**Palletizing robot arm with sack gripper**

**Who it is for**
- Mills, feed plants and cement packers who still stack filled sacks by hand.
- Sold through dealers, whose fitters install it and must replace worn drive parts and arm cables on site with hand tools.

**What it is**
- A floor-standing, four-axis robot arm with its own sack gripper. The control cabinet is a separate project.
- 200 a year.

**Work**
- Payload 120 kg under the gripper; everyday sacks weigh 25 to 50 kg.
- 900 sacks an hour at 50 kg, with a 90° swing.
- Sack centres from 1,300 to 2,000 mm from the robot's axis, from a pallet deck at 150 mm to a stack top at 2,000 mm.
- The robot turns 300°, and so does the sack.
- Filled sacks are 110 to 140 mm thick. Their widths differ, so the grip width must be settable.
- 20,000 working hours with 50 kg sacks before the drives need an overhaul.

**Must fit**
- Roller conveyors: 50 mm rollers at 70 mm pitch, open for 150 mm below the roller tops.
- Tool interface ISO 9409-1-80-6-M8, since dealers have other grippers.
- Supply: three-phase 200 V, 6.5 kW; air at 6 bar.

**Limits**
- Base within 1,000 mm square.
- At most 1,100 kg complete.
- Indoors, 0 to 40 °C, in flour or cement dust.
- Robot safety to ISO 10218-1. If power or air fails, the arm must not sink and the sack must not fall.

**Our shop and suppliers**
- We machine, cut, form, weld, paint and assemble metal. Trade suppliers offer castings, forgings, plastics and rubber parts, heat treatment, plating, circuit boards, drives, bearings and pneumatics.

The designer's answer:

**What hangs on the end**

The payload is 120 kg. I allow 40 kg for a gripper and 12 kg for a wrist, so 172 kg hangs up to 2.0 m from the axis: 172 × 9.81 × 2.0 = 3.4 kN m. At 900 sacks an hour a cycle lasts 4.0 s.

An arm with a driven shoulder would hold that 3.4 kN m at one reducer, before its own weight, and would carry an elbow drive as well. A mast with a carriage needs some 2 m of upright guide standing in the dust, and a radial slide of 700 mm on top of it. I choose a pantograph on two short ball screw slides. The main arm's foot rides a horizontal slide and the rear link's foot a vertical one. With links of 1,025 and 1,300 mm against 197 and 250 mm, the wrist moves 6.2 times as far as the reach slide and 5.2 times as far as the lift slide. Strokes of 242 and 442 mm become 1,500 and 2,298 mm. Each straight move needs one motor, and the heavy drives stay on the turning frame. Two rods and a triangle keep the wrist level without a fifth motor.

**The price: forces multiply too**

The lift carriage is pulled upward by 172 × 9.81 × 5.2 = 8.8 kN. With the links I estimate 12.6 kN. A 12.7 N m motor through a 2:1 belt and a 10 mm lead gives 12.7 × 2 × 2π / 0.010 × 0.9 = 14.4 kN; I rate it at 14.3. The screw's fixed bearings sit at the bottom, so this load stretches the 50 mm screw and cannot buckle it.

The reach guides carry 172 × 9.81 × 6.2 = 10.5 kN plus the links, on four roller blocks of 27.7 kN each. The reach screw works hard in a swing. A 50 kg sack with gripper and wrist makes 102 kg, and at 110°/s it pulls outward with 102 × 1.92² × 2.0 = 750 N, or 4.7 kN at the slide, before the links' share. The 9.55 N m motor gives 9.55 × 2π / 0.010 × 0.9 = 5.4 kN continuously, and I rate the drive at 14 kN for peaks.

The waist has a motor like the lift's, a 2:1 belt and an 80:1 hollow cycloidal reducer, rated at 1,600 N m and 4,000 peak. With an estimated 600 kg m² it accelerates at 6.7 rad/s², so 90° takes about 1.1 s. With the arm's own weight I count on 5 kN m of tilting, which loads the crossed roller ring with 2 × 5 / 0.297 = 34 kN, against 281 kN static.

The wrist motor lies sunk in its housing, since a tall one would meet the forearm. It gives 2.1 × 80 × 0.75 = 126 N m through a strain wave reducer rated at 118.

**Holding on when the supply fails**

The lift motor's brake holds through the belt, but a belt can break. So a 30 N m brake sits on the screw itself: 2π × 30 / 0.010 = 18.8 kN, against the 12.6. An optical switch watches the belt and opens the stop circuit.

Vacuum cups would leak on dusty paper and let go when the pump stops. I use forks: eight 12 mm stainless tines a side, at 70 mm pitch. Between 50 mm rollers they have 4 mm on each side. With 120 kg and the pad's 480 N shared by 16 tines, each carries 104 N about 91 mm from its stud, which puts 100 MPa in the thread core. A 63 mm cylinder shuts each fork with 112 N m at 6 bar. Its end lock alone holds 137 N m, where 60 kg and half the pad's force right at the tine tips ask for (60 × 9.81 + 240) × 0.11 = 91. A rubber-faced pad presses the sack down during the swing. Slit clamps on two guide bars set the width.

**Making 200 a year**

The turning frame is a weldment of laser-cut plate and sawn bar, nearly all S235. A cast frame would need a large pattern and the same machining. Rail seats, bearing bores and the deck's underside are finished after welding, because welding moves them.

The main arm is a 100 × 120 × 8 mm tube, the rear link 110 × 120 × 6, both with 20 mm cheeks. The weld toes round the cheeks are ground smooth and both links are stress relieved before boring. I estimate a stress range of 107 MPa at the main arm's toes with 120 kg, against 117 allowed; that needs a fatigue test. The forearm is a tapered box of 4 mm sheet.

The pivot hubs hold taper rollers, with a seal at each end and a faced spacer between the cones. The wrist housing is sand-cast aluminium, because each kilogram there loads the lift with 5.2. The shroud is 4 mm ABS, formed hot in two halves. Motors, reducers, screws, rails, bearings, belts and cylinders are bought.

**Cables, assembly, service**

Cables and air enter low on the pedestal and rise through the reducer's bore, inside a fixed tube, and over that rise they twist by 165° each way. They part at plugs on the frame, the wrist and the gripper, so an arm cable can be changed alone. From the frame they follow the levelling rods and arch over the elbow.

Pedestal, ring, frame and reducer go together first, then the rails and two of the motors. The main arm arrives pinned to its carriage, and the lift carriage with its motor, rear link, forearm, wrist, rods and gripper follow. The shroud closes last. Motors slide 6 mm to slacken a belt, and the screw brake's slotted plate draws out rearward for the lift belt. With belt and brake both off, nothing else would hold the lift screw and the arm would come down on the fitter. So the screw's upper end is a 19 mm hexagon, and a red 8 mm lock plate lies beside it on the top bridge. Before touching belt or brake, the fitter turns this plate round, drops it over the hexagon and screws it down again; it goes back to its place before the drive is switched on. It has 12,600 × 0.010 / 2π = 20 N m to hold, which is 500 N at its M8 screw, 40 mm out. A broken belt can stop the arm anywhere, so the plate's hole has twelve points, and its slot spans the 30° between them.

**Check**

- Payload 120 kg: met statically, 12.6 kN of 14.3 at the lift. A full-speed swing at 2.0 m pulls the reach slide with 7.9 kN plus the links' share, over its rated 5.4 but within its 14 kN peak. At full pace I expect the waist to run about 5% over its continuous torque and the guide blocks to last about 12,000 h, so this payload takes a slower cycle.
- 900 sacks an hour: to be tested. Two swings take 2.2 s of the 4.0; whether gripping, lifting and laying down fit the other 1.8 is still to be worked out.
- Reach and height: met. The tool axis runs from 812 to 2,313 mm, and its flange from 397 to 2,696 mm high. The controller cuts off the corners of that field, but the full height remains from 1,300 to 2,000 mm. The tines hang at most 400 mm below the flange, which clears both the pallet deck and the stack.
- Turning: met, 330° at waist and wrist against 300°.
- Sack thickness: met for 110 to 140 mm. The space is 144 mm at the tine roots with the pad up, and 95 at the tips with it down.
- Sack width: met. Side plates stand 320 mm apart as set, and each clamp can move 53 mm outward.
- Conveyor: met. The swinging tines need at most 110 mm of the 150 mm depth.
- Tool interface: met, with six M8 on an 80 mm circle, a 50 mm bore, a 100 mm spigot and an 8 mm dowel.
- Base: met, 900 mm square against 1,000.
- Mass: met by estimate. Robot and gripper come to 790 kg; even with the floor plate's 133 kg on top, that is 923 of 1,100.
- Supply: 200 V and 6 bar met. The 6.5 kW is to be tested, since the motors together are rated higher and must not all peak at once.
- Power or air failure: met for static loads by the sums above; emergency stops are to be tested.
- ISO 10218-1: to be tested, after a risk assessment that also sets the stop circuit's performance level.
- Dust and temperature: to be tested. The shroud's arm slot stays open, so the slides rely on wipers and seals. The ball nuts' wipers must still be specified, and the slot needs a bellows if cement gets past them.
- 20,000 h: to be tested. I estimate about 26,000 h for the lift screw's bearings; reducers, ball screws, guides and belts need their own sums before release.
- Site service: to be tested. For a change of lift belt the lock plate holds the screw, by the sum above. The wrist's power cable bends on about 34 mm, where five diameters would be 36, so its loop must be widened to that before release.
- 200 a year: suits these processes; not costed.

design.py (build123d, millimetres) builds the pieces and their assembly, and ends with product, the parts list, where each made piece names the folder of its shop programs. Its other words: bodies: what moves as one, the first standing still; joins: how the copies of a body hold; joints: a tree, each at 0 in the pose drawn; loops: pins that close a linkage; couples: gears, screws, belts and cables; order: each copy with the way it comes from, and how far; show: about six seconds of the product at work; stands: false if it is held, hung or bolted down; mounted: what a wall, door or bench holds; yearly: how many are made in a year; spec: the ratings, loads, sizes and flows of such a product; drives: what moves each axis; tools: tool points with their payload; unit: two parts of one bought reducer or screw; harnesses: wires and cables with their ends, holds and runs, cut to length. Part 1 of 6:

FILE: design.py
"""Four-axis sack palletizing robot: a pantograph arm on two ball screw slides, with a fork gripper."""
import functools
import math
from contextlib import contextmanager
from types import SimpleNamespace as Sizes

from build123d import *


def polar(radius, angle, about=(0, 0)):
    return about[0] + radius * math.cos(math.radians(angle)), about[1] + radius * math.sin(math.radians(angle))


def tan(angle):
    return math.tan(math.radians(angle))


# Metric screws: coarse pitch, clearance hole, ISO 4762 head, its key, its counterbore, hexagon across flats, nut height
PITCH = {3: 0.5, 4: 0.7, 5: 0.8, 6: 1, 8: 1.25, 10: 1.5, 12: 1.75, 16: 2, 20: 2.5}
CLEAR = {3: 3.4, 4: 4.5, 5: 5.5, 6: 6.6, 8: 9, 10: 11, 12: 13.5, 20: 22}
HEAD = {3: 5.5, 4: 7, 5: 8.5, 6: 10, 8: 13, 10: 16, 12: 18, 20: 30}
HEX_KEY = {3: 2.5, 4: 3, 5: 4, 6: 5, 8: 6, 10: 8, 12: 10, 20: 17}
COUNTERBORE = {3: 6.5, 4: 7.5, 5: 9.5, 6: 11.5, 8: 14.5, 10: 17.5, 12: 19.5}
BUTTON_HEAD = {4: 7.6, 5: 9.5, 6: 10.5, 10: 17.5}
WASHER = {6: (6.4, 12, 1.6), 8: (8.4, 16, 1.6), 12: (13, 24, 2.5), 20: (21, 37, 3)}
FLATS = {4: 7, 6: 10, 8: 13, 12: 18, 16: 24, 20: 30}
NUT_HEIGHT = {4: 3.2, 6: 5.2, 8: 6.8, 12: 6, 16: 8}  # M12 and M16 are thin nuts
LEAD_IN = 0.5
BEARING_PRESS = 0.02  # N7 seats of outer rings
DOWEL_PRESS, DOWEL_PLAY = 0.02, 0.05  # P7 in the piece that keeps its hardened dowels; play in the one that comes off
SPOT_FACE = 1

# Pantograph; points are (x, z) in the arm's plane
MAIN_ARM = 1025
FOREARM = 1300
TAIL = 250
REAR_FOOT = 197  # the rear link below its middle pin
MAIN_ANGLE = 47.6
FORE_ANGLE = -73.3
FOOT_PIN = (10, 1650)
ELBOW_PIN = polar(MAIN_ARM, MAIN_ANGLE, FOOT_PIN)
WRIST_PIN = polar(FOREARM, FORE_ANGLE, ELBOW_PIN)
TAIL_PIN = polar(-TAIL, FORE_ANGLE, ELBOW_PIN)
MIDDLE_PIN = polar(-TAIL, FORE_ANGLE, FOOT_PIN)
LIFT_PIN = polar(-REAR_FOOT, MAIN_ANGLE, MIDDLE_PIN)
WAIST_RANGE = [-165, 165]
REACH_RANGE = [-62, 180]  # 6.2 times as far at the wrist
LIFT_RANGE = [-315, 127]  # 5.2 times as far at the wrist, the other way
WRIST_RANGE = [-82, 248]
# The controller cuts the corners off the field of reach and lift: foot pins 425 apart at most, main arm under 100 degrees, forearm over -98
OVERTRAVEL, BUFFER_GAP = 2, 14  # past either end of a slide's range its limit switch opens, and 50 ms later it meets its buffers, which give by half before steel meets steel
SMALL_BUFFER, LARGE_BUFFER = Sizes(d=30, h=25, stud=8, stud_l=12), Sizes(d=50, h=40, stud=10, stud_l=14)

# Pedestal
FLOOR_SIDE, FLOOR_T, FLOOR_HOLE, ANCHOR_PITCH = 900, 25, 400, 400
PEDESTAL, BEVEL, PEDESTAL_TOP = 530, 90, 1100
SHELL_T, SHELL_R, SEAM_GAP = 8, 12, 0.1
BASE_T, HEAD_T, HEAD_HOLE = 25, 20, 300
CORNER_BOLT = 200
BEVEL_WIDTH = BEVEL * math.sqrt(2)
BEVEL_OUT = (PEDESTAL - BEVEL) / math.sqrt(2)
SHELL_H = PEDESTAL_TOP - BASE_T - FLOOR_T
SHELL_Z = FLOOR_T + SHELL_H / 2
COVER_Z, COVER_H, HAND_HOLE = 507, 930, (54, 400)
COVER_LAP, COVER_T, COVER_SCREW_X, COVER_SCREW_END = 54, 1, 44, 14  # a cover ends this far past the middle of each bevel
INLET_Z, INLET_W, INLET_H, INLET_T = 175, 280, 230, 6  # connector plate
POWER_SOCKETS = [(x, -75) for x in (-75, -25, 25, 75)]
POWER_SOCKET_KEYS = {f"Power socket {code}": angle for code, angle in zip("ABCD", (0, 20, 80, 120))}  # each takes only its own axis's plug
ENCODER_SOCKET, SIGNAL_SOCKET, AIR_INLET = (95, 48), (50, -30), (-50, -30)
BASE_EARTH, BAR_EARTH_X, EARTH_STUD_AT = (-100, -25), -170, (-100, 145)
BOARD_AT, BOARD_W, BOARD_H, BOARD_HOLES, STANDOFF = (0, 48), 130, 80, (120, 70), 10
CELL_AT, CELL_HOLES = (18, 27), (23.24, -6)  # Keystone 2460 holder for an AA cell
CABLE_BAR_Z, CABLE_BAR_T = 330, 8

# Waist
RING = Sizes(bore=210, od=380, width=40, rollers=297.3, roller=16, holes=16, inner_pcd=240, outer_pcd=350)
RING_SEAT, RING_RELIEF, RING_RELIEF_D = 3, 5, 316
DECK_Z, DECK_T = 1151, 24
DECK_TOP = DECK_Z + DECK_T
CYCLO = Sizes(flange=300, flange_t=25, pcd=275, body=250, height=75, pilot=205, pilot_h=15, output=190, drop=20, output_pcd=160, screws=8, shaft=110, cams=122, cams_l=56, bore=80, shaft_pcd=96, ratio=80)
POST_Z = PEDESTAL_TOP - RING_RELIEF
POST_H = DECK_TOP - CYCLO.drop - POST_Z
POST_PILOT, POST_SINK = 120, 30
SPACER_H = DECK_Z - (PEDESTAL_TOP - RING_SEAT + RING.width)
GUARD_D, GUARD_WALL, GUARD_L, GUARD_SEAT = 70, 3, 178, 30
STOP_R, STOP_ANGLE, STOP_L, STOP_W, STOP_FOOT, STOP_POST, STOP_H = 226, -75, 150, 62, 18, 30, 48.5
STOP_SCREW, STOP_SINK, STOP_DOWEL, STOP_BUFFER = (54, 16), 11, 31, (16, 34)
WAIST_OVERTRAVEL, WAIST_BUFFER_GAP = 0.5, 1.5  # degrees past the range: limit switch, buffers
LUG_ANGLE, LUG_L, LUG_DROP = STOP_ANGLE + 180, 58, 31
WAIST_ZERO, WAIST_ZERO_D = polar(215, 87), 8  # a setting pin goes through deck and base plate when the waist stands at zero

# Turning frame
WALL_Y, WALL_T = 170, 15
COLUMN_X, COLUMN_Y, COLUMN_T, COLUMN_L, DECK_REAR = -400, 105, 25, 695, -385
WALL_OUTLINE = [(DECK_REAR, DECK_TOP), (160, DECK_TOP), (278, 1370), (278, 1565), (208, 1565), (-205, 1935), (COLUMN_X, 1935), (COLUMN_X, 1220)]
MOTOR_BAY = (-307, -148, 1640)  # from x, to x, top
CABLE_WINDOWS = [(30, 1375, 220, 150, 30), (-93, 1604, 64, 72, 12)]  # centre, width, height, corner
DRIVE_PLATE_Z, SHELF_Z, DRIVE_T = 1230, 1304, 20
CROSS_T, FRONT_T, CROSS_TOP, CROSS_BAR_TOP, CROSS_GAP = 15, 20, 1528, 1370, 84
BEAM_Y, BEAM_Z, BEAM_T, BEAM_ENDS, SHOULDER_H = 115, 1469, 26, (-164, 292), 4
BRIDGE_T, BRIDGE_EAR, BRIDGE_SCREWS, BRIDGE_DOWEL = 25, 16, (130, 146), 114
WALL_CLIPS = {"motor": (9, 1485), "outer": (-46, 1485), "inner": (-72, 1668)}
LIMIT_CLIP = (85, 1262)
PLUG_PLATE_AT, PLUG_PLATE_W, PLUG_PLATE_T, PLUG_PITCH, PLUG_PLATE_SCREW = (-24, 1345), 110, 4, 25, (40, -56)
DECK_HALF = WALL_Y + WALL_T + 12
DECK_CLIPS, DECK_CLIP_Z = {"deck 1": -110, "deck 2": -250}, 8
BRAKE_PLATE_T, BELT_GUARD_T, BRAKE_PLATE_SCREW, BELT_GUARD_SCREW = 6, 3, (-335, 105), (-245, 165)

# Slides
REACH_RAIL = Sizes(size=25, length=BEAM_ENDS[1] - BEAM_ENDS[0], y=140, w=23, h=22, waist=16.6, pitch=30, holes=15, screw=6, hole=7, head=11, sink=9, top=40, gap=5.5, block_w=48, block_l=81, steel_l=57, grid=35, deep=8, blocks=(-49, 37))
LIFT_RAIL = Sizes(size=30, length=720, y=135, w=28, h=26, waist=20.5, pitch=80, holes=9, screw=8, hole=9, head=14, sink=12, top=45, gap=6, block_w=60, block_l=97.4, steel_l=70, grid=40, deep=10, blocks=(-120, 0))
REACH_SCREW = Sizes(d=32, lead=10, thread=371, nut=50, nut_l=62, flange=80, flange_t=12, flat=62, pcd=65, nut_bolt=8, angles=(0, 45, 135, 180, 225, 315),
                    journal=25, bearing=62, width=17, wall=4, lock=(38, 7), end=20, end_l=26, key=6, seat=14, bolt=6, bolt_l=35, bolt_pcd=84, bolt_start=0, cover=8, cover_bore=36, play=0.03)
LIFT_SCREW = Sizes(d=50, lead=10, thread=599, nut=75, nut_l=90, flange=110, flange_t=16, flat=85, pcd=93, nut_bolt=10, angles=(15, 45, 135, 165, 195, 225, 315, 345),
                   journal=40, bearing=90, width=23, wall=7, lock=(58, 9), end=24, end_l=36, key=8, seat=27, bolt=8, bolt_l=50, bolt_pcd=122, bolt_start=30, cover=12, cover_bore=78, play=0.1)
NUT_PLAY = 0.4  # each ball nut finds its place on its screw before its flange is tightened
FLOAT_BEARING = (25, 47, 12)  # 6005, on the lift screw; the short reach screw ends free
LIFT_BRAKE = Sizes(d=123.5, height=25, pcd=115, bore=20, key=6, hub=22)  # on the screw itself: if the belt breaks, the belt switch opens the stop circuit, and this brake holds the arm
SCREW_LOCK = Sizes(flats=19, t=8, arm=40, slot=(39.3, 22, 10.5))  # holds the lift screw by its upper end while belt and brake are off; its slot spans the 30 degrees between two points of its hole
COVER_SEAT, COVER_NIP = 7, 0.2  # each cover stands clear of its housing, so that it clamps the matched pair of bearings
REACH_Z, LIFT_X, LIFT_RAIL_Z = 1480, -388, 1588
SADDLE_T, LIFT_SADDLE_T = 25, 24.5
SADDLE_Z = BEAM_Z + BEAM_T + REACH_RAIL.top
LIFT_SADDLE_X = COLUMN_X + COLUMN_T + LIFT_RAIL.top
REACH_BRACKET_X, REACH_BRACKET_T, REACH_WING_T = -10, 50, 20  # its front face, from the foot pin
FRONT_X = FOOT_PIN[0] + REACH_RANGE[1] + REACH_BRACKET_X + BUFFER_GAP + LARGE_BUFFER.h
CROSS_X = FOOT_PIN[0] + REACH_RANGE[0] + REACH_BRACKET_X - REACH_WING_T - BUFFER_GAP - SMALL_BUFFER.h - CROSS_T
FRONT_BUFFER, REAR_BUFFER_Y, REAR_BUFFER_Z = (80, 1499), 99, (1481, 1514)
REACH_SHOULDER = FRONT_X - REACH_SCREW.seat
LIFT_SHOULDER = DRIVE_PLATE_Z + DRIVE_T - SPOT_FACE + LIFT_SCREW.seat
BRIDGE_Z = LIFT_SHOULDER + LIFT_SCREW.thread
LIFT_NUT_Z = BRIDGE_Z - LARGE_BUFFER.h - BUFFER_GAP - LIFT_RANGE[1] - round(LIFT_PIN[1])  # the bracket's top, from the lift pin
LIFT_BUFFER_EDGE = DRIVE_PLATE_Z + DRIVE_T + SMALL_BUFFER.h + BUFFER_GAP - LIFT_RANGE[0] - round(LIFT_PIN[1])  # the saddle's edge over the lower buffers
LIFT_BRACKET_T, LIFT_BUFFER_Y, LOW_BUFFER_X, LOW_BUFFER_Y = 50, 74, -318, (53, 86)
LIFT_BRACKET_SCREWS, LIFT_BRACKET_DOWEL = [(62, 15), (86, 15)], (74, 37)  # y, and down from the bracket's top
LIFT_WEB_Y, WEB_T = 25, 20
FOOT_LUG_Y, FOOT_LUG_T, FOOT_LUG_R, FOOT_LUG_SCREWS, FOOT_COVER_PCD, FOOT_COVER_T = 85, 30, 54, (-42, 42), 88, 8
REACH_SADDLE_ENDS, LIFT_SADDLE_ENDS = (-77, 65), (-151, 44)  # from their pins
# Every limit switch is closed within the range; it opens when a saddle's end, or the waist's stop, comes before it, and so does a broken lead
SWITCH_POINTS = [(FOOT_PIN[0] + REACH_RANGE[k] + side * OVERTRAVEL + REACH_SADDLE_ENDS[k], SADDLE_Z + SADDLE_T / 2) for k, side in enumerate((-1, 1))]
SWITCH_POINTS += [(LIFT_SADDLE_X + 10, round(LIFT_PIN[1]) + LIFT_RANGE[k] + side * OVERTRAVEL + LIFT_SADDLE_ENDS[k]) for k, side in enumerate((-1, 1))]
WAIST_SWITCH_ANGLE = 180 - WAIST_RANGE[1] - WAIST_OVERTRAVEL - math.degrees(math.asin(STOP_POST / 2 / STOP_R))
WAIST_SWITCH_POINTS = [polar(STOP_R, LUG_ANGLE + side * WAIST_SWITCH_ANGLE) for side in (-1, 1)]
BELT_SWITCH_POINT = (-322, 1203)  # it sees the back of the lift's belt

# Servo motors with 130 flanges, and 8M belts
MOTOR = Sizes(side=130, flange_t=12, pilot=110, pcd=145, shaft=24, rotor=72)
LARGE_MOTOR, SMALL_MOTOR = (235, 65), (200, 55)  # body and shaft lengths
BELT_PITCH, BELT_BACK, BELT_LAND = 8, 1.55, 0.69
BELT_TOOTH = [(0.96, 3.17), (1.77, 2.61), (2.37, 1.56), (2.9, 0)]
WAIST_BELT = Sizes(teeth=110, small=24, large=48, width=30, centres=294.41)
LIFT_BELT = Sizes(teeth=95, small=24, large=48, width=30, centres=234)
SHORT_BELT = Sizes(teeth=60, small=24, large=24, width=20, centres=144)
BELT_SLACKEN, BELT_TAKE_UP = 6, 3  # a motor's travel in its slots; only its own pulley has flanges, so the slack belt slides onto the other
MOTOR_X = (WAIST_BELT.centres**2 - LIFT_BELT.centres**2 + LIFT_X**2) / (2 * LIFT_X)
MOTOR_Y = math.sqrt(WAIST_BELT.centres**2 - MOTOR_X**2)
REACH_MOTOR = polar(SHORT_BELT.centres, 226, (0, REACH_Z))  # y, z
KEY_L, CRANK_KEY_L = 20, 36
KEYS = {6: Sizes(height=6, sunk=3.5, hub=2.8), 8: Sizes(height=7, sunk=4, hub=3.3)}  # DIN 6885

# Links
ARM_W, MAIN_DEPTH, REAR_DEPTH = 120, 100, 110
MAIN_WALL, REAR_WALL, TUBE_INNER_R = 8, 6, 4
CHEEK_T, CHEEK_BEVEL = 20, 16
FOOT_CHEEK, ELBOW_CHEEK, MAIN_TUBE_ENDS = 210, 270, (140, MAIN_ARM - 184)
MAIN_TUBE_MITRE = 25  # both ends clear short link and forearm when the arm folds onto its inner buffers
BULKHEAD_T, MAIN_BULKHEAD_INSET = 4, 30
TAIL_CHEEK, REAR_CHEEK, REAR_CHEEK_SLANT = 238, 160, 48
REAR_TUBE_ENDS, REAR_TUBE_MITRES = (82, MAIN_ARM - 140), (55, 54)
FORE_W, FORE_T, FORE_BEND, FORE_FLANGE, FORE_R, CREST = 110, 4, 5, 22, 47, (-67, 136)
FORE_TAPER = math.degrees(math.atan2(CREST[1] - FORE_R, FOREARM - CREST[0]))
FORE_BACK = FOREARM - CREST[0] + 18
FORE_PLUGS = (820, 1350)  # down the back from the crest: the welded box's vents
TAIL_SLOPE = math.degrees(math.atan2(CREST[1], CREST[0] + TAIL) - math.asin(FORE_R / math.hypot(CREST[1], CREST[0] + TAIL)))
TAIL_TOP = math.sqrt(CREST[1] ** 2 + (CREST[0] + TAIL) ** 2 - FORE_R**2)

# Pivots on taper roller bearings 32008 and 32005
HUB_L = 114
CHEEK_OUT = ARM_W / 2 + CHEEK_T
PIVOT = Sizes(name="32008", bore=40, od=68, width=19, cup=14.5, rollers=22, track=13.9, lean=12.4, apex=-114, sleeve=50, seal=8, hub=80, seat=CHEEK_OUT - SPOT_FACE, screw=12, spacer=46)
WRIST_PIVOT = Sizes(name="32005", bore=25, od=47, width=15, cup=11.5, rollers=19, track=16, lean=14, apex=-65, sleeve=32, seal=7, hub=60, seat=77, screw=8, spacer=30)
CAP_T, CAP_WEB, SHAFT_GAP = 6, 6, 1
CAP_TOP = PIVOT.seat + CAP_T
ELBOW_CAP_D, ELBOW_RIM_SCREW = 86, 36
LINK_CAP_D, LINK_RIM_SCREW = 76, 31
WRIST_CAP_D, FOOT_COLLAR_D = 40, 60
FOOT_BEARING_Y = FOOT_LUG_Y + PIVOT.seal

# Levelling linkage
REAR_CRANK = polar(200, 135)  # square to the middle of the main arm's swing
FRONT_CRANK = polar(190, 42)
ROD_Y, ROD_D, ROD_WALL = 101, 25, 2.5
ROD_END = Sizes(bore=16, ball=28.6, width=21, eye=42, eye_w=15, length=66, thread=40)
ROD_NUT_AT, PLUG_HEAD, PLUG_SPIGOT = 30, 24, 10
ROD_TUBE_END = ROD_NUT_AT + NUT_HEIGHT[16] + PLUG_HEAD
LEVEL_Y, LEVEL_T = FOOT_LUG_Y + FOOT_LUG_T, 15
TRIANGLE_BEARING, TRIANGLE_HUB_D, TRIANGLE_HUB_L, TRIANGLE_HUB_Y = (35, 62, 14), 76, 34, 118  # 6007
ARM_BUNDLE, WAIST_BUNDLE, LIFT_BUNDLE, DECK_BUNDLE, LIMIT_BUNDLE, LOOP_BUNDLE, PLATE_BUNDLE = 18, 33, 19, 8, 7, 15, 12
REAR_ROD_CLAMPS, FRONT_ROD_CLAMPS = (840,), (175, 230)  # from each rod's first pin

# Shroud; each face: two points on the seam, and its draft
SHROUD_T, SHROUD_Z, SHROUD_R, SHROUD_GAP = 4, 1152, 24, 1
SHROUD_FRONT, SHROUD_REAR, FRONT_DRAFT, REAR_DRAFT = 321, -468, 7, 14
SHROUD_SEAM = [(186, SHROUD_Z), (SHROUD_FRONT, 1365), (SHROUD_FRONT, 1714), (-185, 1974), (SHROUD_REAR, 1966), (SHROUD_REAR, 1180), (-459, SHROUD_Z)]
SHROUD_DRAFTS = [3, FRONT_DRAFT, 4, 4, REAR_DRAFT, 17]
SHROUD_CREASE = ((170, SHROUD_Z), 36)  # the flank's crease starts here; the direction square to it
SHROUD_FLANK = [(-700, 256), (-400, 261), (-120, 265), (0, 263), (120, 251), (350, 222), (600, 190)]  # from the crease, half width
SLOT_Y, SLOT_Z, SLOT_X = 96, 1530, -392
ROD_SLOT_Y, ROD_SLOT_Z, ROD_SLOT_X = 142, 1618, -300
STRAP_Z, STRAP_W, STRAP_H, STRAP_T, STRAP_SCREW = 1510, 196, 38, 2, 84
SHROUD_BRACKET_T, SHROUD_BRACKET_W, REAR_SCREW, REAR_BRACKET_Z = 6, 30, 130, (1330, 1560, 1780)
FRONT_BRACKET_Y, REAR_BRACKET_Y = 110, WALL_Y + WALL_T + SHROUD_BRACKET_T  # inside the reach blocks' path, and on the walls

# Wrist; the housing's sizes start at the wrist pin
WRIST_AHEAD, WRIST_R, WRIST_DECK, WRIST_SEAT, WRIST_DRAFT = 122, 78, 19, -55, 1.5
FORK_Y, FORK_ROOT, FORK_R, EAR_R, EAR_FOOT = 59, 52, 27, 27, (35, 184)
EAR_FACES, EAR_FACE_Z, EAR_HEAD, EAR_COLLAR = (63, 74), 112, (26, 4), 40
WAVE = Sizes(od=147, flange_t=11, pcd=132, body=115, depth=32.5, out=25, length=65.5, bore=36, shaft=44, out_d=97, out_pcd=72, in_d=54, in_pcd=45, screws=12, ratio=80)  # size 32
STATOR = Sizes(od=100, stack=32, winding=6.5, bore=75, gap=0.6, rotor_bore=62, rim=2.5, slots=24)
WAVE_INPUT_Z = WRIST_SEAT + WAVE.length - WAVE.out - 1
STATOR_Z = WRIST_SEAT + 42
STATOR_TOP, STATOR_SHOULDER = STATOR_Z + STATOR.stack, STATOR.od - 2
WRIST_TOP = STATOR_TOP + 20  # the motor's boss, behind the cable loop
BOSS_WEB_W, BOSS_WEB_TOP = 74, WRIST_TOP - 3  # fills the wedges between boss and ear
MOTOR_COVER_D, MOTOR_COVER_T, MOTOR_COVER_PCD, MOTOR_COVER_RECESS = 117, 12, 109, 6
BRAKE = Sizes(d=56, height=15, pcd=48, bore=8, flat=3, flat_l=11, lead=polar(24, -125))
BRAKE_CAP_D, BRAKE_CAP_T, BRAKE_RING, ROTOR_SEAL = 63, 4, (57, 1.5), (8, 16, 5)
ENCODER_Z, ENCODER_R, READER_ANGLE = STATOR_TOP + 13, 37, 95  # 6.5 above the windings
WRIST_SOCKET_R, WRIST_SOCKET_ANGLES = 40.5, {"power": -25, "encoder": 12}
WRIST_EARTH = polar(38, -110)  # under the cover
WRIST_ZERO_R, WRIST_ZERO_ANGLE, WRIST_ZERO_D = 84, 48, 6  # a setting pin goes up through the adapter into the housing when the wrist stands at zero
LOOP_POST_H, LOOP_POST_T, LOOP_POST_SCREW, LOOP_CLIP_Z = 60, 3, 13, 52
FLANGE_D, FLANGE_T, FLANGE_PCD, FLANGE_PILOT, FLANGE_SPIGOT = 110, 24, 80, 50, (100, 8)  # ISO 9409-1-80-6-M8

# Gripper; heights start at the tool flange's face, y runs across the sack
GRIPPER_TURN = 2
ADAPTER_NECK, ADAPTER_D, ADAPTER_T, ADAPTER_H, ADAPTER_PCD = 100, 205, 12, 29, 160
DOWEL_SLIP = 8 + DOWEL_PLAY
PLATE_W, PLATE_L, PLATE_T = 260, 540, 15
PLATE_Z = -ADAPTER_H - PLATE_T
GUIDE_D, GUIDE_X, GUIDE_Z, GUIDE_SUPPORTS = 20, 100, -69, (-260, -60, 60, 260)
SUPPORT_W, SUPPORT_T, SUPPORT_SCREW, SLIDER_W, SLIT = 48, 20, 17, 54, 2
FORK_PIVOT = (155, -117)
FORK_SHAFT_D, FORK_BEARING = 20, (20, 37, 9)  # 6904
FORK_BEAM_Y, FORK_BEAM_T, FORK_BEAM_L, FORK_BEAM_Z = 182, 15, 254, (-159, -89)
FORK_LUG_X, FORK_LUG_T, FORK_LUG_Y, FORK_LUG_SCREWS = 72, 20, 120, (-139, -95)
LEVER_X, LEVER_T, LEVER_HUB, LEVER_PCD, LEVER_WASHER_T = 130, 25, 30, 34, 8
TINE_BAR, TINE_BAR_L, TINE_BAR_AT = 20, 514, (207, -253)
TINE_THREAD = 46
TINES, TINE_PITCH, TINE_D, TINE_STUD, TINE_DROP, TINE_R, TINE_BEND, TINE_L = 8, 70, 12, 38, 55, 25, 78, 145
SIDE_PLATE_Y, SIDE_PLATE_T, SIDE_PLATE_L, SIDE_PLATE_Z = 160, 2, 370, (-306, -192)
HANGER_W, HANGER_Z, HANGER_SCREWS = 90, (-236, -139), (-149, -204, -224)
CRANK_L, CRANK_T, CRANK_HUB, CRANK_HUB_L, CRANK_ANGLE = 68, 12, 18, 40, 80
CRANK_GROOVE = (36, 11, 36)  # in the plate's underside: width, depth, from y
CYLINDER = Sizes(bore=63, stroke=50, side=76, length=123, rod=16, trunnion=12, pin=16, nose=60, tilt=30, screws=56.5)  # at 6 bar it shuts its fork with 112 N m, and its end lock holds 137 N m more
TRUNNION_X, TRUNNION_T, TRUNNION_R, TRUNNION_FOOT, TRUNNION_SCREWS = 44, 15, 15, 15, (-115, -133)
PAD_CYLINDER = Sizes(bore=32, w=112, t=48, h=140, stroke=80, screws=(96, 30))
PAD_W, PAD_L, PAD_T, PAD_FACE_T, PAD_FACE_HOLE = 220, 120, 4, 4, 13
BOX, BOX_DEPTH, BOX_LID, BOX_WALL, BOX_SCREW, BOX_AT = 86, 64, 4, 4, 36, (35, -406, -65)
BOX_GLANDS, BOX_GLAND_Z = (-21, 0, 21), 21
BOX_PLUGS = {25: (16, 34), 16: (-20, 34)}
BOX_ARM_W, BOX_ARM_T, BOX_ARM_FROM = 70, 6, -190
IO_BOARD_W, IO_BOARD_H, IO_BOARD_Y, IO_BOARD_HOLES = 70, 40, -8, [(-30, -14), (30, -14)]
MANIFOLD_AT, MANIFOLD_SCREW, AIR_ELBOW_AT = (-10, 190), (-14, 44), (56, -384)
MANIFOLD_W, MANIFOLD_L, MANIFOLD_H = 60, 104, 20
PISTON_L, CLEVIS_W = 18, 24

# Small bought parts
BOARD_T, CLIP_T, LARGE_WASHER_T, KEY_FROM_END = 1.6, 2, 2, 13
CIRCLIPS = {12: (11.5, 1), 20: (19, 1.2), 25: (23.9, 1.2)}  # DIN 471: groove, thickness
SOCKET_H, PANEL_THREAD, SOCKET_BACK, GLAND_H, SWITCH_L = 14, 14, 11, 22, 38
M12_BACK, M12_COLLAR, REAR_SOCKET_H, SWITCH_PLUG_EXIT = 8, 3, 22, (20, 6)
ENCODER_D, STATOR_SLOT_PCD, LOCK_WASHER_T = 40.7, 85.5, 0.5

LOW = (Align.CENTER, Align.CENTER, Align.MIN)
HIGH = (Align.CENTER, Align.CENTER, Align.MAX)
X, Y, Z = Vector(1, 0, 0), Vector(0, 1, 0), Vector(0, 0, 1)


# ---------------------------------------------------------------- features
def frame(origin, z=Z, x=None):
    """A place whose z axis points out of a face."""
    z = Vector(z)
    return Location(Plane(origin, x_dir=x if x is not None else Y if abs(z.X) > 0.9 else X, z_dir=z))


def circle_of(pcd, count, z=0, start=0, about=(0, 0)):
    return [Pos(*polar(pcd / 2, start + 360 * k / count, about), z) for k in range(count)]


def corners(width, height, z=0, about=(0, 0)):
    return [Pos(about[0] + i * width / 2, about[1] + j * height / 2, z) for i in (-1, 1) for j in (-1, 1)]


def on(base, places, lift=0):
    return [base * at * Pos(0, 0, lift) for at in places]


def drill(places, d, depth):
    with Locations(*places):
        Cylinder(d / 2, depth, align=HIGH, mode=Mode.SUBTRACT)


def blind_thread(places, d, depth):
    drill(places, d, depth)
    drill(places, round(d - PITCH[d] + 0.01, 1), depth + 2 * PITCH[d])


def counterbore(places, d, sink, depth):
    drill(places, COUNTERBORE[d], sink)
    drill(places, CLEAR[d], depth)


def cone_mouth(places, mouth, hole):
    with Locations(*places):
        Cone(hole / 2, mouth / 2, (mouth - hole) / 2, align=HIGH, mode=Mode.SUBTRACT)


def countersink(places, d, depth):
    drill(places, CLEAR[d], depth)
    cone_mouth(places, 2.24 * d, CLEAR[d])


def seat(places, d, depth):
    """A bored hole with its lead-in."""
    drill(places, d, depth)
    cone_mouth(places, d + 2 * LEAD_IN, d)


def eased(profile):
    """Points (r, z) of a turned section; a third number is the chamfer at that corner."""
    points = []
    for k, (r, z, *size) in enumerate(profile):
        if not size:
            points.append((r, z))
            continue
        for other in (profile[k - 1], profile[(k + 1) % len(profile)]):
            share = size[0] / math.dist((r, z), other[:2])
            points.append((r + (other[0] - r) * share, z + (other[1] - z) * share))
    return points


def turned(*profile):
    revolve(Face(Wire.make_polygon([(r, 0, z) for r, z in eased(profile)])), Axis.Z)


def outline(points, radius=0, plane=Plane.XY):
    """A face through the points, with round corners."""
    area = sum(a[0] * b[1] - a[1] * b[0] for a, b in zip(points, points[1:] + points[:1]))
    with BuildSketch(plane) as sketch:
        Polygon(*(points if area > 0 else points[::-1]), align=None)
        if radius:
            fillet(sketch.vertices(), radius)
    return sketch.sketch


def both_sides(half):
    """Points of an outline that is symmetric about x = 0."""
    return half + [(-x, y) for x, y in reversed(half)]


def wrapped(circles, plane=Plane.XY):
    """The face inside a band round the circles (centre, radius), given anticlockwise."""
    pairs = list(zip(circles, circles[1:] + circles[:1]))
    normals = [math.degrees(math.atan2(b[1] - a[1], b[0] - a[0]) - math.acos((ra - rb) / math.dist(a, b))) for (a, ra), (b, rb) in pairs]
    with BuildSketch(plane) as sketch:
        with BuildLine():
            for k, ((a, ra), (b, rb)) in enumerate(pairs):
                if ra:
                    CenterArc(a, ra, normals[k - 1], (normals[k] - normals[k - 1]) % 360)
                Line(polar(ra, normals[k], a), polar(rb, normals[k], b))
        make_face()
    return sketch.sketch


def fold(thickness, radius, sides, angles, base=0, start=None):
    """A bent section from its outside lengths and bend angles; side number `base` lies along x from `start` (centred if left out)."""
    cuts = [0, *((radius + thickness) * tan(a / 2) for a in angles), 0]
    flats = [side - cuts[k] - cuts[k + 1] for k, side in enumerate(sides)]
    return Sizes(t=thickness, r=radius, flats=flats, angles=angles, base=base, start=(-sides[base] / 2 if start is None else start) + cuts[base])


def fold_flats(section):
    """Where each flat's outside begins, and its direction."""
    point, heading, outer = (section.start, 0), 0, section.r + section.t
    for k in reversed(range(section.base)):
        centre = polar(outer, heading + 90, point)
        heading -= section.angles[k]
        point = polar(-section.flats[k], heading, polar(outer, heading - 90, centre))
    starts = [(point, heading)]
    for flat, angle in zip(section.flats, section.angles):
        centre = polar(outer, heading + 90, polar(flat, heading, point))
        heading += angle
        point = polar(outer, heading - 90, centre)
        starts.append((point, heading))
    return starts


def folded(section, plane=Plane.XZ):
    """The face of a bent section."""
    starts = fold_flats(section)
    with BuildSketch(plane) as sketch:
        with BuildLine():
            for k, (point, heading) in enumerate(starts):
                end = polar(section.flats[k], heading, point)
                for depth in (0, section.t):
                    Line(polar(depth, heading + 90, point), polar(depth, heading + 90, end))
                    if k < len(section.angles):
                        CenterArc(polar(section.r + section.t, heading + 90, end), section.r + section.t - depth, heading - 90, section.angles[k])
            Line(starts[0][0], polar(section.t, starts[0][1] + 90, starts[0][0]))
            Line(end, polar(section.t, heading + 90, end))
        make_face()
    return sketch.sketch


def on_flat(section, number, along, y=0):
    """A place on the outside of one flat of a bent piece."""
    point, heading = fold_flats(section)[number]
    (x, z), (nx, nz) = polar(along, heading, point), polar(1, heading - 90)
    return frame((x, y, z), (nx, 0, nz), Y)


def make_ring(bore, outside, length, edge=0.3):
    with BuildPart() as ring:
        turned((bore / 2, 0), (outside / 2, 0, edge), (outside / 2, length, edge), (bore / 2, length))
    return ring.part


def make_tube(outside, wall, length):
    with BuildPart() as tube:
        Cylinder(outside / 2, length, align=LOW)
        Hole(outside / 2 - wall)
    return tube.part


# ---------------------------------------------------------------- pedestal
SHELL_FOLD = fold(SHELL_T, SHELL_R, [(BEVEL_WIDTH - SEAM_GAP) / 2, PEDESTAL - 2 * BEVEL, BEVEL_WIDTH, PEDESTAL - 2 * BEVEL, (BEVEL_WIDTH - SEAM_GAP) / 2], [45] * 4, base=2)
INLET_SCREWS = (INLET_W - 20, INLET_H - 20)


def octagon(inset, radius):
    half = PEDESTAL / 2 - inset
    flat = PEDESTAL / 2 - BEVEL - inset * tan(22.5)
    return outline(both_sides([(flat, -half), (half, -flat), (half, flat), (flat, half)]), radius)


def make_floor_plate():
    with BuildPart() as plate:
        with BuildSketch():
            RectangleRounded(FLOOR_SIDE, FLOOR_SIDE, 40)
            Circle(FLOOR_HOLE / 2, mode=Mode.SUBTRACT)
        extrude(amount=FLOOR_T)
        drill([Pos(i * ANCHOR_PITCH, j * ANCHOR_PITCH, FLOOR_T) for i in (-1, 0, 1) for j in (-1, 0, 1) if i or j], CLEAR[20], FLOOR_T)  # M20 anchors
    return plate.part


def make_front_pedestal_shell(inlet=False):
    """Half of the column, from the middle of one bevel over a second to the middle of a third."""
    middle = COVER_Z - SHELL_Z
    with BuildPart() as shell:
        extrude(folded(SHELL_FOLD), SHELL_H / 2, both=True)
        for flat, centre, sides in ((0, -SEAM_GAP / 2, [1]), (2, SHELL_FOLD.flats[2] / 2, [-1, 1]), (4, SHELL_FOLD.flats[4] + SEAM_GAP / 2, [-1])):
            drill([on_flat(SHELL_FOLD, flat, centre + i * COVER_SCREW_X, middle + j * (COVER_H / 2 - COVER_SCREW_END)) for i in sides for j in (-1, 1)], 5, SHELL_T)
            with BuildSketch(Plane(on_flat(SHELL_FOLD, flat, centre, CABLE_BAR_Z - SHELL_Z))):
                SlotOverall(HAND_HOLE[1], HAND_HOLE[0])
            extrude(amount=-SHELL_T, mode=Mode.SUBTRACT)
        if inlet:
            at = on_flat(SHELL_FOLD, 1, SHELL_FOLD.flats[1] / 2, INLET_Z - SHELL_Z) * Rot(0, 0, 90)
            with BuildSketch(Plane(at)):
                RectangleRounded(INLET_W - 44, INLET_H - 36, 12)
            extrude(amount=-SHELL_T, mode=Mode.SUBTRACT)
            drill([at * corner for corner in corners(*INLET_SCREWS)], 5, SHELL_T)
            drill([at * Rot(0, 0, 180) * Pos(*EARTH_STUD_AT, 0)], 8, SHELL_T)
    return shell.part


def make_rear_pedestal_shell():
    return make_front_pedestal_shell(inlet=True)


def make_head_plate():
    with BuildPart() as plate:
        extrude(octagon(SHELL_T + SEAM_GAP, SHELL_R), HEAD_T)
        drill([Pos(0, 0, HEAD_T)], HEAD_HOLE, HEAD_T)
        drill(corners(2 * CORNER_BOLT, 2 * CORNER_BOLT, HEAD_T), 20, HEAD_T)
    return plate.part


COVER_GROWTH = COVER_T * tan(22.5)
COVER_WING = BEVEL_WIDTH / 2 + COVER_LAP + COVER_GROWTH
COVER_FOLD = fold(COVER_T, 2, [COVER_WING, PEDESTAL - 2 * BEVEL + 2 * COVER_GROWTH, COVER_WING], [45, 45], base=1)
COVER_SCREWS = [on_flat(COVER_FOLD, flat, middle + i * COVER_SCREW_X, j * (COVER_H / 2 - COVER_SCREW_END))
                for flat, middle in ((0, COVER_LAP), (2, COVER_FOLD.flats[2] - COVER_LAP)) for i in (-1, 1) for j in (-1, 1)]


def make_side_cover():
    """Wraps one side of the column, and closes the hand holes in both its bevels."""
    with BuildPart() as cover:
        extrude(folded(COVER_FOLD), COVER_H / 2, both=True)
        drill(COVER_SCREWS, 6.5, COVER_T)
    return cover.part


def make_connector_plate():
    with BuildPart() as plate:
        with BuildSketch():
            RectangleRounded(INLET_W, INLET_H, 5)
        extrude(amount=INLET_T)
        drill(corners(*INLET_SCREWS, INLET_T), CLEAR[5], INLET_T)
        drill([Pos(*at, INLET_T) for at in (*POWER_SOCKETS, ENCODER_SOCKET, SIGNAL_SOCKET)], 25.3, INLET_T)
        drill([Pos(*AIR_INLET, INLET_T)], 16.3, INLET_T)
        drill([Pos(*BASE_EARTH, INLET_T)], 4, INLET_T)
        drill(corners(*BOARD_HOLES, INLET_T, BOARD_AT), 3, INLET_T)
    return plate.part


def clip_reach(bundle):
    """From a P-clip's eye to its screw."""
    return bundle / 2 + 11


def make_cable_bar():
    with BuildPart() as bar:
        Box(PEDESTAL - 2 * SHELL_T - 0.2, 40, CABLE_BAR_T, align=LOW)
        drill([Pos(clip_reach(WAIST_BUNDLE), 0, CABLE_BAR_T)], 6, CABLE_BAR_T)
        drill([Pos(BAR_EARTH_X, 0, CABLE_BAR_T)], 4, CABLE_BAR_T)
    return bar.part


STOP_PLACE = Rot(0, 0, STOP_ANGLE + 90) * Pos(0, -STOP_R, 0)  # along the lug's path
STOP_SCREWS = corners(2 * STOP_SCREW[0], 2 * STOP_SCREW[1])
STOP_DOWELS = [Pos(i * STOP_DOWEL, 0, 0) for i in (-1, 1)]


def make_base_plate():
    with BuildPart() as plate:
        extrude(octagon(0, SHELL_R + SHELL_T), BASE_T)
        top = [Pos(0, 0, BASE_T)]
        drill(top, RING.od + 0.1, RING_SEAT)
        drill(top, RING_RELIEF_D, RING_RELIEF)
        drill(top, POST_PILOT + 0.1, BASE_T)
        drill(circle_of(RING.outer_pcd, RING.holes, BASE_T) + circle_of(CYCLO.output_pcd, CYCLO.screws, BASE_T, 22.5), 12, BASE_T)
        drill(corners(2 * CORNER_BOLT, 2 * CORNER_BOLT, BASE_T), CLEAR[20], BASE_T)
        drill(on(STOP_PLACE, STOP_SCREWS, BASE_T), 12, BASE_T)
        drill(on(STOP_PLACE, STOP_DOWELS, BASE_T), 16 - DOWEL_PRESS, BASE_T)
        drill([Pos(*WAIST_ZERO, BASE_T)], WAIST_ZERO_D, BASE_T)
    return plate.part


STOP_BUFFERS = [frame((i * STOP_POST / 2, j * STOP_BUFFER[0], STOP_BUFFER[1]), X * i) for i in (-1, 1) for j in (-1, 1)]


def make_stop_block():
    """Its buffers take a slow overrun; post, dowels and lug bear 150 kN in a crash."""
    with BuildPart() as block:
        extrude(outline(both_sides([(STOP_L / 2 - 12, -STOP_W / 2), (STOP_L / 2, 12 - STOP_W / 2), (STOP_L / 2, STOP_W / 2)])), STOP_FOOT)
        Box(STOP_POST, STOP_W, STOP_H, align=LOW)
        counterbore(on(Pos(), STOP_SCREWS, STOP_FOOT), 12, STOP_SINK, STOP_FOOT)
        drill(on(Pos(), STOP_DOWELS, STOP_FOOT), 16 + DOWEL_PLAY, STOP_FOOT)
        drill(STOP_BUFFERS[:2], SMALL_BUFFER.stud, STOP_POST)
    return block.part


# ---------------------------------------------------------------- waist and turning frame
def ring_holes(z):
    """The slewing ring's inner screws stand between the reducer's."""
    return circle_of(RING.inner_pcd, RING.holes, z, 180 / RING.holes)


def make_waist_post():
    outer, pilot, guard = CYCLO.output / 2, POST_PILOT / 2, GUARD_D / 2 + 0.05
    with BuildPart() as post:
        turned((guard - GUARD_WALL, -8, 2), (pilot, -8, 1), (pilot, 0), (outer, 0, 1), (outer, POST_H, 1), (pilot, POST_H), (pilot, POST_H + 4, 1),
               (guard, POST_H + 4, 1), (guard, POST_H - GUARD_SEAT), (guard - GUARD_WALL, POST_H - GUARD_SEAT))
        counterbore(circle_of(CYCLO.output_pcd, CYCLO.screws, POST_H, 22.5), 12, POST_SINK, POST_H)
        blind_thread(circle_of(CYCLO.output_pcd, CYCLO.screws, POST_H), 12, 23)
    return post.part


def make_ring_spacer():
    bore, outer = CYCLO.output / 2 + 2, RING.rollers / 2 - 9
    low, high = RING.bore / 2 - 0.04, CYCLO.pilot / 2 - 0.04
    with BuildPart() as spacer:
        turned((bore, -6), (low, -6, 1), (low, 0), (outer, 0, 1), (outer, SPACER_H, 1), (high, SPACER_H), (high, SPACER_H + 6, 1), (bore, SPACER_H + 6))
        drill(ring_holes(SPACER_H), CLEAR[12], SPACER_H)
    return spacer.part


def make_cable_guard():
    return make_tube(GUARD_D, GUARD_WALL, GUARD_L)


DECK_TOOLING = corners(280, 280, DECK_T)  # for the welding and milling fixtures


def mirrored(point, z):
    return [Pos(point[0], i * point[1], z) for i in (-1, 1)]


DECK_CLIP_PLACES = {label: frame((x, -DECK_HALF, DECK_CLIP_Z), -Y, -Z) for label, x in DECK_CLIPS.items()}


def lug_section(play=0):
    """A wedge, so that each flank meets its buffers squarely."""
    lean = 180 - WAIST_RANGE[1] - WAIST_BUFFER_GAP
    half = [(r, r * tan(lean) - (STOP_POST / 2 + SMALL_BUFFER.h) / polar(1, lean)[0] + play) for r in (STOP_R - LUG_L / 2 - play, STOP_R + LUG_L / 2)]
    return outline(half + [(x, -y) for x, y in reversed(half)])


def make_deck():
    half = DECK_HALF
    with BuildPart() as deck:
        with BuildSketch():
            add(outline([(166, -half), (166, half), (45, half), (10, 246), (-110, 246), (-140, half), (DECK_REAR, half), (DECK_REAR, 85), (-300, 60), (-300, -60), (DECK_REAR, -85), (DECK_REAR, -half)], 12))
            add(Rot(0, 0, LUG_ANGLE) * lug_section(SEAM_GAP), mode=Mode.SUBTRACT)
        extrude(amount=DECK_T)
        seat([Pos(0, 0, DECK_T)], CYCLO.pilot, DECK_T)
        counterbore(ring_holes(DECK_T), 12, 13, DECK_T)
        drill(circle_of(CYCLO.pcd, CYCLO.screws, DECK_T), 12, DECK_T)
        drill([Pos(*at, DECK_T) for at in WAIST_SWITCH_POINTS], 12, DECK_T)  # M12 x 1
        drill([Pos(*WAIST_ZERO, DECK_T)], WAIST_ZERO_D, DECK_T)
        drill(DECK_TOOLING + mirrored(BRAKE_PLATE_SCREW, DECK_T), CLEAR[6], DECK_T)
        drill(mirrored(BELT_GUARD_SCREW, DECK_T), 6, DECK_T)
        blind_thread(DECK_CLIP_PLACES.values(), 4, 10)
    return deck.part


def lift_brake_holes(z, about=(0, 0)):
    return circle_of(LIFT_BRAKE.pcd, 3, z, 60, about)


def make_brake_plate():
    """Slotted, so that it draws out to the rear for a change of belt."""
    front, (x, y) = LIFT_X + 70, BRAKE_PLATE_SCREW
    half = [(front, y + 14), (x - 20, y + 14), (LIFT_X - 56, 44), (LIFT_X - 68, 0)]
    with BuildPart() as plate:
        with BuildSketch():
            add(outline(half + [(x, -y) for x, y in reversed(half[:-1])], 8))
            with Locations((front, 0)):
                SlotCenterToCenter(2 * (front - LIFT_X), 44, mode=Mode.SUBTRACT)
        extrude(amount=BRAKE_PLATE_T)
        drill(mirrored(BRAKE_PLATE_SCREW, BRAKE_PLATE_T), 6, BRAKE_PLATE_T)
        drill(lift_brake_holes(BRAKE_PLATE_T, (LIFT_X, 0)), 5, BRAKE_PLATE_T)
    return plate.part


def make_belt_guard():
    """Closes the shroud's overhang from below, under the belts."""
    half = [(-264, 60), (-225, 145), (-180, 197), (-145, 225), (-145, 250), (-365, 246), (-420, 90)]  # clear of the waist's stop
    with BuildPart() as guard:
        extrude(outline(half + [(x, -y) for x, y in reversed(half)], 15), BELT_GUARD_T)
        drill([Pos(LIFT_X, 0, BELT_GUARD_T)], LIFT_BRAKE.d + 6, BELT_GUARD_T)
        drill(mirrored(BRAKE_PLATE_SCREW, BELT_GUARD_T) + mirrored(BELT_GUARD_SCREW, BELT_GUARD_T), CLEAR[6], BELT_GUARD_T)
    return guard.part


def make_stop_lug():
    """Goes through the deck, and is welded to it above and below."""
    with BuildPart() as lug:
        extrude(lug_section(), LUG_DROP + DECK_T + 4)
    return lug.part


PLUG_PLATE_HOLES = [Pos(i * PLUG_PLATE_SCREW[0], PLUG_PLATE_SCREW[1], 0) for i in (-1, 1)]
WALL_SWITCH_HOLES = [Pos(*at, WALL_T) for at in (*SWITCH_POINTS, BELT_SWITCH_POINT)]


def make_side_wall():
    left, right, top = MOTOR_BAY
    with BuildPart() as wall:
        with BuildSketch():
            add(outline(WALL_OUTLINE))
            with Locations(((left + right) / 2, top - 300)):
                RectangleRounded(right - left, 600, 12, mode=Mode.SUBTRACT)
            for x, z, *size in CABLE_WINDOWS:
                with Locations((x, z)):
                    RectangleRounded(*size, mode=Mode.SUBTRACT)
        extrude(amount=WALL_T)
        drill(circle_of(FOOT_COVER_PCD, 6, WALL_T, about=FOOT_PIN), 17, WALL_T)  # for the driver
        drill([Pos(*LIFT_PIN, WALL_T)], LINK_CAP_D + 8, WALL_T)  # for the rear link's pin
        drill([Pos(*at, WALL_T) for at in WALL_CLIPS.values()] + on(Pos(*PLUG_PLATE_AT, WALL_T), PLUG_PLATE_HOLES), 6, WALL_T)
        drill([Pos(*LIMIT_CLIP, WALL_T)], 4, WALL_T)
        drill(WALL_SWITCH_HOLES, 12, WALL_T)  # M12 x 1
    return wall.part


PLUG_PLACES = {name: Pos((k - 1.5) * PLUG_PITCH, 0, 0) for k, name in enumerate(("power", "encoder", "signal", "air"))}


def make_plug_plate():
    """Here the arm's cables part from those that rise through the waist."""
    with BuildPart() as plate:
        with BuildSketch(), Locations((0, PLUG_PLATE_SCREW[1] - 10)):
            RectangleRounded(PLUG_PLATE_W, 28 - PLUG_PLATE_SCREW[1], 6, align=(Align.CENTER, Align.MIN))
        extrude(amount=PLUG_PLATE_T)
        *sockets, union = on(Pos(), PLUG_PLACES.values(), PLUG_PLATE_T)
        drill(sockets, 12.3, PLUG_PLATE_T)
        drill([union], 16.3, PLUG_PLATE_T)
        drill(on(Pos(), PLUG_PLATE_HOLES, PLUG_PLATE_T), CLEAR[6], PLUG_PLATE_T)
    return plate.part


def motor_slots(at, driven, thickness):
    """Slots for a motor's pilot and screws, along its belt to the `driven` pulley."""
    heading = math.degrees(math.atan2(driven[1] - at[1], driven[0] - at[0]))
    middle = polar((BELT_SLACKEN - BELT_TAKE_UP) / 2, heading, at)
    with BuildSketch() as slots:
        with Locations(middle):
            SlotCenterToCenter(BELT_SLACKEN + BELT_TAKE_UP, MOTOR.pilot + 0.6, rotation=heading)
        with Locations(*circle_of(MOTOR.pcd, 4, start=45, about=middle)):
            SlotCenterToCenter(BELT_SLACKEN + BELT_TAKE_UP, CLEAR[8], rotation=heading)
    extrude(slots.sketch, thickness, mode=Mode.SUBTRACT)


def housing_rim(screw):
    return screw.bolt_pcd / 2 + screw.bolt + 1

def housing_bolts(screw, z, about=(0, 0)):
    return circle_of(screw.bolt_pcd, 6, z, screw.bolt_start, about)


def housing_holes(screw, at, thickness):
    seat([Pos(*at, thickness)], screw.bearing + 2 * screw.wall, thickness)
    drill(housing_bolts(screw, thickness, at), screw.bolt, thickness)


DRIVE_PLATE_TOOLING = corners(108, 176, DRIVE_T, (-342, 0))
LOW_BUFFERS = [at for y in LOW_BUFFER_Y for at in mirrored((LOW_BUFFER_X, y), DRIVE_T)]
MOTOR_PLATE_EDGE = MOTOR_Y + 74


def make_drive_plate():
    """Notched for the lift's rails and lower blocks."""
    left, right, _ = MOTOR_BAY
    rail, block = COLUMN_X + COLUMN_T - 1, LIFT_SADDLE_X + 3
    rear = [(block, WALL_Y), (block, COLUMN_Y - 2), (rail, COLUMN_Y - 2), (rail, WALL_Y), (COLUMN_X - 17, WALL_Y), (LIFT_X - 68, 15)]
    with BuildPart() as plate:
        extrude(outline([(right - 12, -MOTOR_PLATE_EDGE), (right - 12, -70), (-270, 60), (-270, WALL_Y), *rear, *[(x, -y) for x, y in reversed(rear)],
                         (left + 0.2, -WALL_Y), (left + 0.2, -MOTOR_PLATE_EDGE)]), DRIVE_T)
        motor_slots((MOTOR_X, -MOTOR_Y), (LIFT_X, 0), DRIVE_T)
        drill([Pos(LIFT_X, 0, DRIVE_T)], 2 * housing_rim(LIFT_SCREW) + 4, SPOT_FACE)
        housing_holes(LIFT_SCREW, (LIFT_X, 0), DRIVE_T - SPOT_FACE)
        drill(LOW_BUFFERS, SMALL_BUFFER.stud, DRIVE_T)
        drill(DRIVE_PLATE_TOOLING, CLEAR[6], DRIVE_T)
    return plate.part


def make_motor_shelf():
    left, right, inner = MOTOR_BAY[0] + SEAM_GAP, MOTOR_BAY[1] - SEAM_GAP, 2 * MOTOR_Y - MOTOR_PLATE_EDGE
    clear = LIFT_SADDLE_X + LIFT_SADDLE_T + 2.5
    with BuildPart() as shelf:
        extrude(outline([(right, inner), (right, MOTOR_PLATE_EDGE), (left, MOTOR_PLATE_EDGE), (left, WALL_Y), (clear, WALL_Y), (clear, inner)]), DRIVE_T)
        motor_slots((MOTOR_X, MOTOR_Y), (0, 0), DRIVE_T)
    return shelf.part


CROSS_SIDE = [(WALL_Y, SHELF_Z), (WALL_Y, BEAM_Z), (BEAM_Y - SEAM_GAP, BEAM_Z), (BEAM_Y - SEAM_GAP, CROSS_TOP)]
REAR_BUFFERS = [Pos(i * REAR_BUFFER_Y, z, CROSS_T) for i in (-1, 1) for z in REAR_BUFFER_Z]
FRONT_BUFFERS = [Pos(i * FRONT_BUFFER[0], FRONT_BUFFER[1], FRONT_T) for i in (-1, 1)]
CABLE_ARM_Z, CABLE_ARM_SCREWS = 1322, (-40, -60)


def make_cross_plate():
    """Open in the middle for the rear link's foot."""
    with BuildPart() as plate:
        with BuildSketch() as section:
            add(outline(both_sides(CROSS_SIDE + [(CROSS_GAP, CROSS_TOP), (CROSS_GAP, CROSS_BAR_TOP)])))
            fillet([v for v in section.vertices() if v.Y == CROSS_BAR_TOP], 12)
        extrude(amount=CROSS_T)
        drill(REAR_BUFFERS, SMALL_BUFFER.stud, CROSS_T)
        drill([Pos(y, CABLE_ARM_Z, CROSS_T) for y in CABLE_ARM_SCREWS], 6, CROSS_T)
    return plate.part


def make_front_plate():
    with BuildPart() as plate:
        extrude(outline(both_sides(CROSS_SIDE)), FRONT_T)
        housing_holes(REACH_SCREW, (0, REACH_Z), FRONT_T)
        motor_slots((-REACH_MOTOR[0], REACH_MOTOR[1]), (0, REACH_Z), FRONT_T)
        drill(FRONT_BUFFERS, LARGE_BUFFER.stud, FRONT_T)
    return plate.part


def rail_holes(rail, z, y=0):
    return [Pos((k - (rail.holes - 1) / 2) * rail.pitch, y, z) for k in range(rail.holes)]


def make_rail_beam():
    """About its rail, which lies against the shoulder."""
    inner, outer, edge = BEAM_Y - REACH_RAIL.y, WALL_Y - REACH_RAIL.y, REACH_RAIL.w / 2
    with BuildPart() as beam:
        extrude(outline([(inner, 0), (outer, 0), (outer, BEAM_T + SHOULDER_H), (edge, BEAM_T + SHOULDER_H), (edge, BEAM_T), (inner, BEAM_T)], plane=Plane.YZ), REACH_RAIL.length / 2, both=True)
        drill(rail_holes(REACH_RAIL, BEAM_T), REACH_RAIL.screw, BEAM_T)
    return beam.part


def make_rail_column(side):
    """About its rail; x runs upward."""
    bridge = BRIDGE_Z + BRIDGE_T / 2 - LIFT_RAIL_Z
    with BuildPart() as column:
        with Locations((DRIVE_PLATE_Z + DRIVE_T - LIFT_RAIL_Z, side * (LIFT_RAIL.y - (WALL_Y + COLUMN_Y) / 2), 0)):
            Box(COLUMN_L, WALL_Y - COLUMN_Y, COLUMN_T, align=(Align.MIN, Align.CENTER, Align.MIN))
        drill(rail_holes(LIFT_RAIL, COLUMN_T) + [Pos(bridge, side * (LIFT_RAIL.y - y), COLUMN_T) for y in BRIDGE_SCREWS], 8, COLUMN_T)
        drill([Pos(bridge, side * (LIFT_RAIL.y - BRIDGE_DOWEL), COLUMN_T)], 10 - DOWEL_PRESS, COLUMN_T)
    return column.part


def make_right_rail_column():
    return make_rail_column(-1)


def make_left_rail_column():
    return make_rail_column(1)


BRIDGE_HOLES = [frame((COLUMN_X - BRIDGE_EAR, i * y, BRIDGE_T / 2), -X) for i in (-1, 1) for y in BRIDGE_SCREWS]
BRIDGE_DOWELS = [frame((COLUMN_X - BRIDGE_EAR, i * BRIDGE_DOWEL, BRIDGE_T / 2), -X) for i in (-1, 1)]


def make_top_bridge():
    front, back, end = LIFT_X + 30, COLUMN_X - BRIDGE_EAR, BRIDGE_SCREWS[1] + 10
    half = [(front, COLUMN_Y - 4), (COLUMN_X, COLUMN_Y - 4), (COLUMN_X, end), (back, end), (back, COLUMN_Y - 4), (LIFT_X - 45, 60)]
    with BuildPart() as bridge:
        extrude(outline(half + [(x, -y) for x, y in reversed(half)], 4), BRIDGE_T)
        seat([Pos(LIFT_X, 0, BRIDGE_T)], FLOAT_BEARING[1], BRIDGE_T)
        drill(mirrored((LIFT_X, LIFT_BUFFER_Y), BRIDGE_T), LARGE_BUFFER.stud, BRIDGE_T)
        drill([Pos(LIFT_X, SCREW_LOCK.arm, BRIDGE_T)], 8, BRIDGE_T)  # for the screw lock, in use and in store
        drill(BRIDGE_HOLES, CLEAR[8], BRIDGE_EAR)
        drill(BRIDGE_DOWELS, 10 + DOWEL_PLAY, BRIDGE_EAR)
    return bridge.part


def make_screw_lock():
    """Its twelve-pointed hole, about the origin, goes over the hexagon on the lift screw."""
    x, length, width = SCREW_LOCK.slot
    with BuildPart() as lock:
        extrude(wrapped([((0, 0), 17), ((x, -length / 2), 12), ((x, length / 2), 12)]), SCREW_LOCK.t)
        with BuildSketch() as holes:
            for turn in (0, 30):
                RegularPolygon(SCREW_LOCK.flats / 2 + 0.2, 6, major_radius=False, rotation=turn)
            with Locations((x, 0)):
                SlotCenterToCenter(length, width, rotation=90)
        extrude(holes.sketch, SCREW_LOCK.t, mode=Mode.SUBTRACT)
    return lock.part


CABLE_ARM_L = 22 - CROSS_X - CROSS_T
CABLE_ARM_FOLD = fold(4, 4, [CABLE_ARM_L, 54], [90], start=-CABLE_ARM_L)


def make_cable_arm():
    with BuildPart() as arm:
        extrude(folded(CABLE_ARM_FOLD), 12, both=True)
        drill([Pos(CROSS_X + CROSS_T + clip_reach(WAIST_BUNDLE), 0, 4)], CLEAR[6], 4)
        drill([frame((0, 0, -y - WAIST_BUNDLE / 2 - 2), X) for y in CABLE_ARM_SCREWS], CLEAR[6], 4)
    return arm.part


# ---------------------------------------------------------------- slides
def make_bearing_housing(screw):
    """Takes the screw's pair of sealed angular contact bearings; the screw's shoulder lies on z = 0."""
    bore, body, rim, floor = screw.bearing / 2, screw.bearing / 2 + screw.wall - screw.play / 2, housing_rim(screw), -2 * screw.width
    with BuildPart() as housing:
        turned((bore - 4, floor - 5), (body, floor - 5, 1), (body, -screw.seat), (rim, -screw.seat, 0.5), (rim, 2, 0.5), (bore, 2, 1), (bore, floor), (bore - 4, floor))
        drill(housing_bolts(screw, 2), CLEAR[screw.bolt], screw.seat + 2)
    return housing.part


def make_bearing_cover(screw):
    bore, spigot, rim, top = screw.cover_bore / 2, screw.bearing / 2 - 0.05, housing_rim(screw), 2 + screw.cover
    with BuildPart() as cover:
        turned((bore, 2), (spigot - 4, 2), (spigot - 4, 0), (spigot, 0, 0.5), (spigot, 2 + COVER_NIP), (rim, 2 + COVER_NIP, 0.5), (rim, top, 0.5), (bore, top))
        counterbore(housing_bolts(screw, top), screw.bolt, top - COVER_SEAT, top)
    return cover.part


def make_reach_housing():
    return make_bearing_housing(REACH_SCREW)


def make_lift_housing():
    return make_bearing_housing(LIFT_SCREW)


def make_reach_housing_cover():
    return make_bearing_cover(REACH_SCREW)


def make_lift_housing_cover():
    return make_bearing_cover(LIFT_SCREW)


def block_holes(rail, z):
    return [at for along in rail.blocks for i in (-1, 1) for at in corners(rail.grid, rail.grid, z, (along, i * rail.y))]


FOOT_LUG_HOLES = [frame((x, i * (FOOT_LUG_Y + FOOT_LUG_T / 2), 0), -Z) for x in FOOT_LUG_SCREWS for i in (-1, 1)]
FOOT_LUG_DOWELS = [(0, i * (FOOT_LUG_Y + FOOT_LUG_T / 2)) for i in (-1, 1)]  # one to a lug, which squares itself to the shaft
REACH_BRACKET_MIDDLE = REACH_BRACKET_X - REACH_BRACKET_T / 2
REACH_BRACKET_HOLES = corners(26, 76, SADDLE_T, (REACH_BRACKET_MIDDLE, 0))
REACH_BRACKET_DOWELS = mirrored((REACH_BRACKET_MIDDLE, 18), SADDLE_T)
BLOCK_SHOULDER_Y = REACH_RAIL.y - REACH_RAIL.block_w / 2
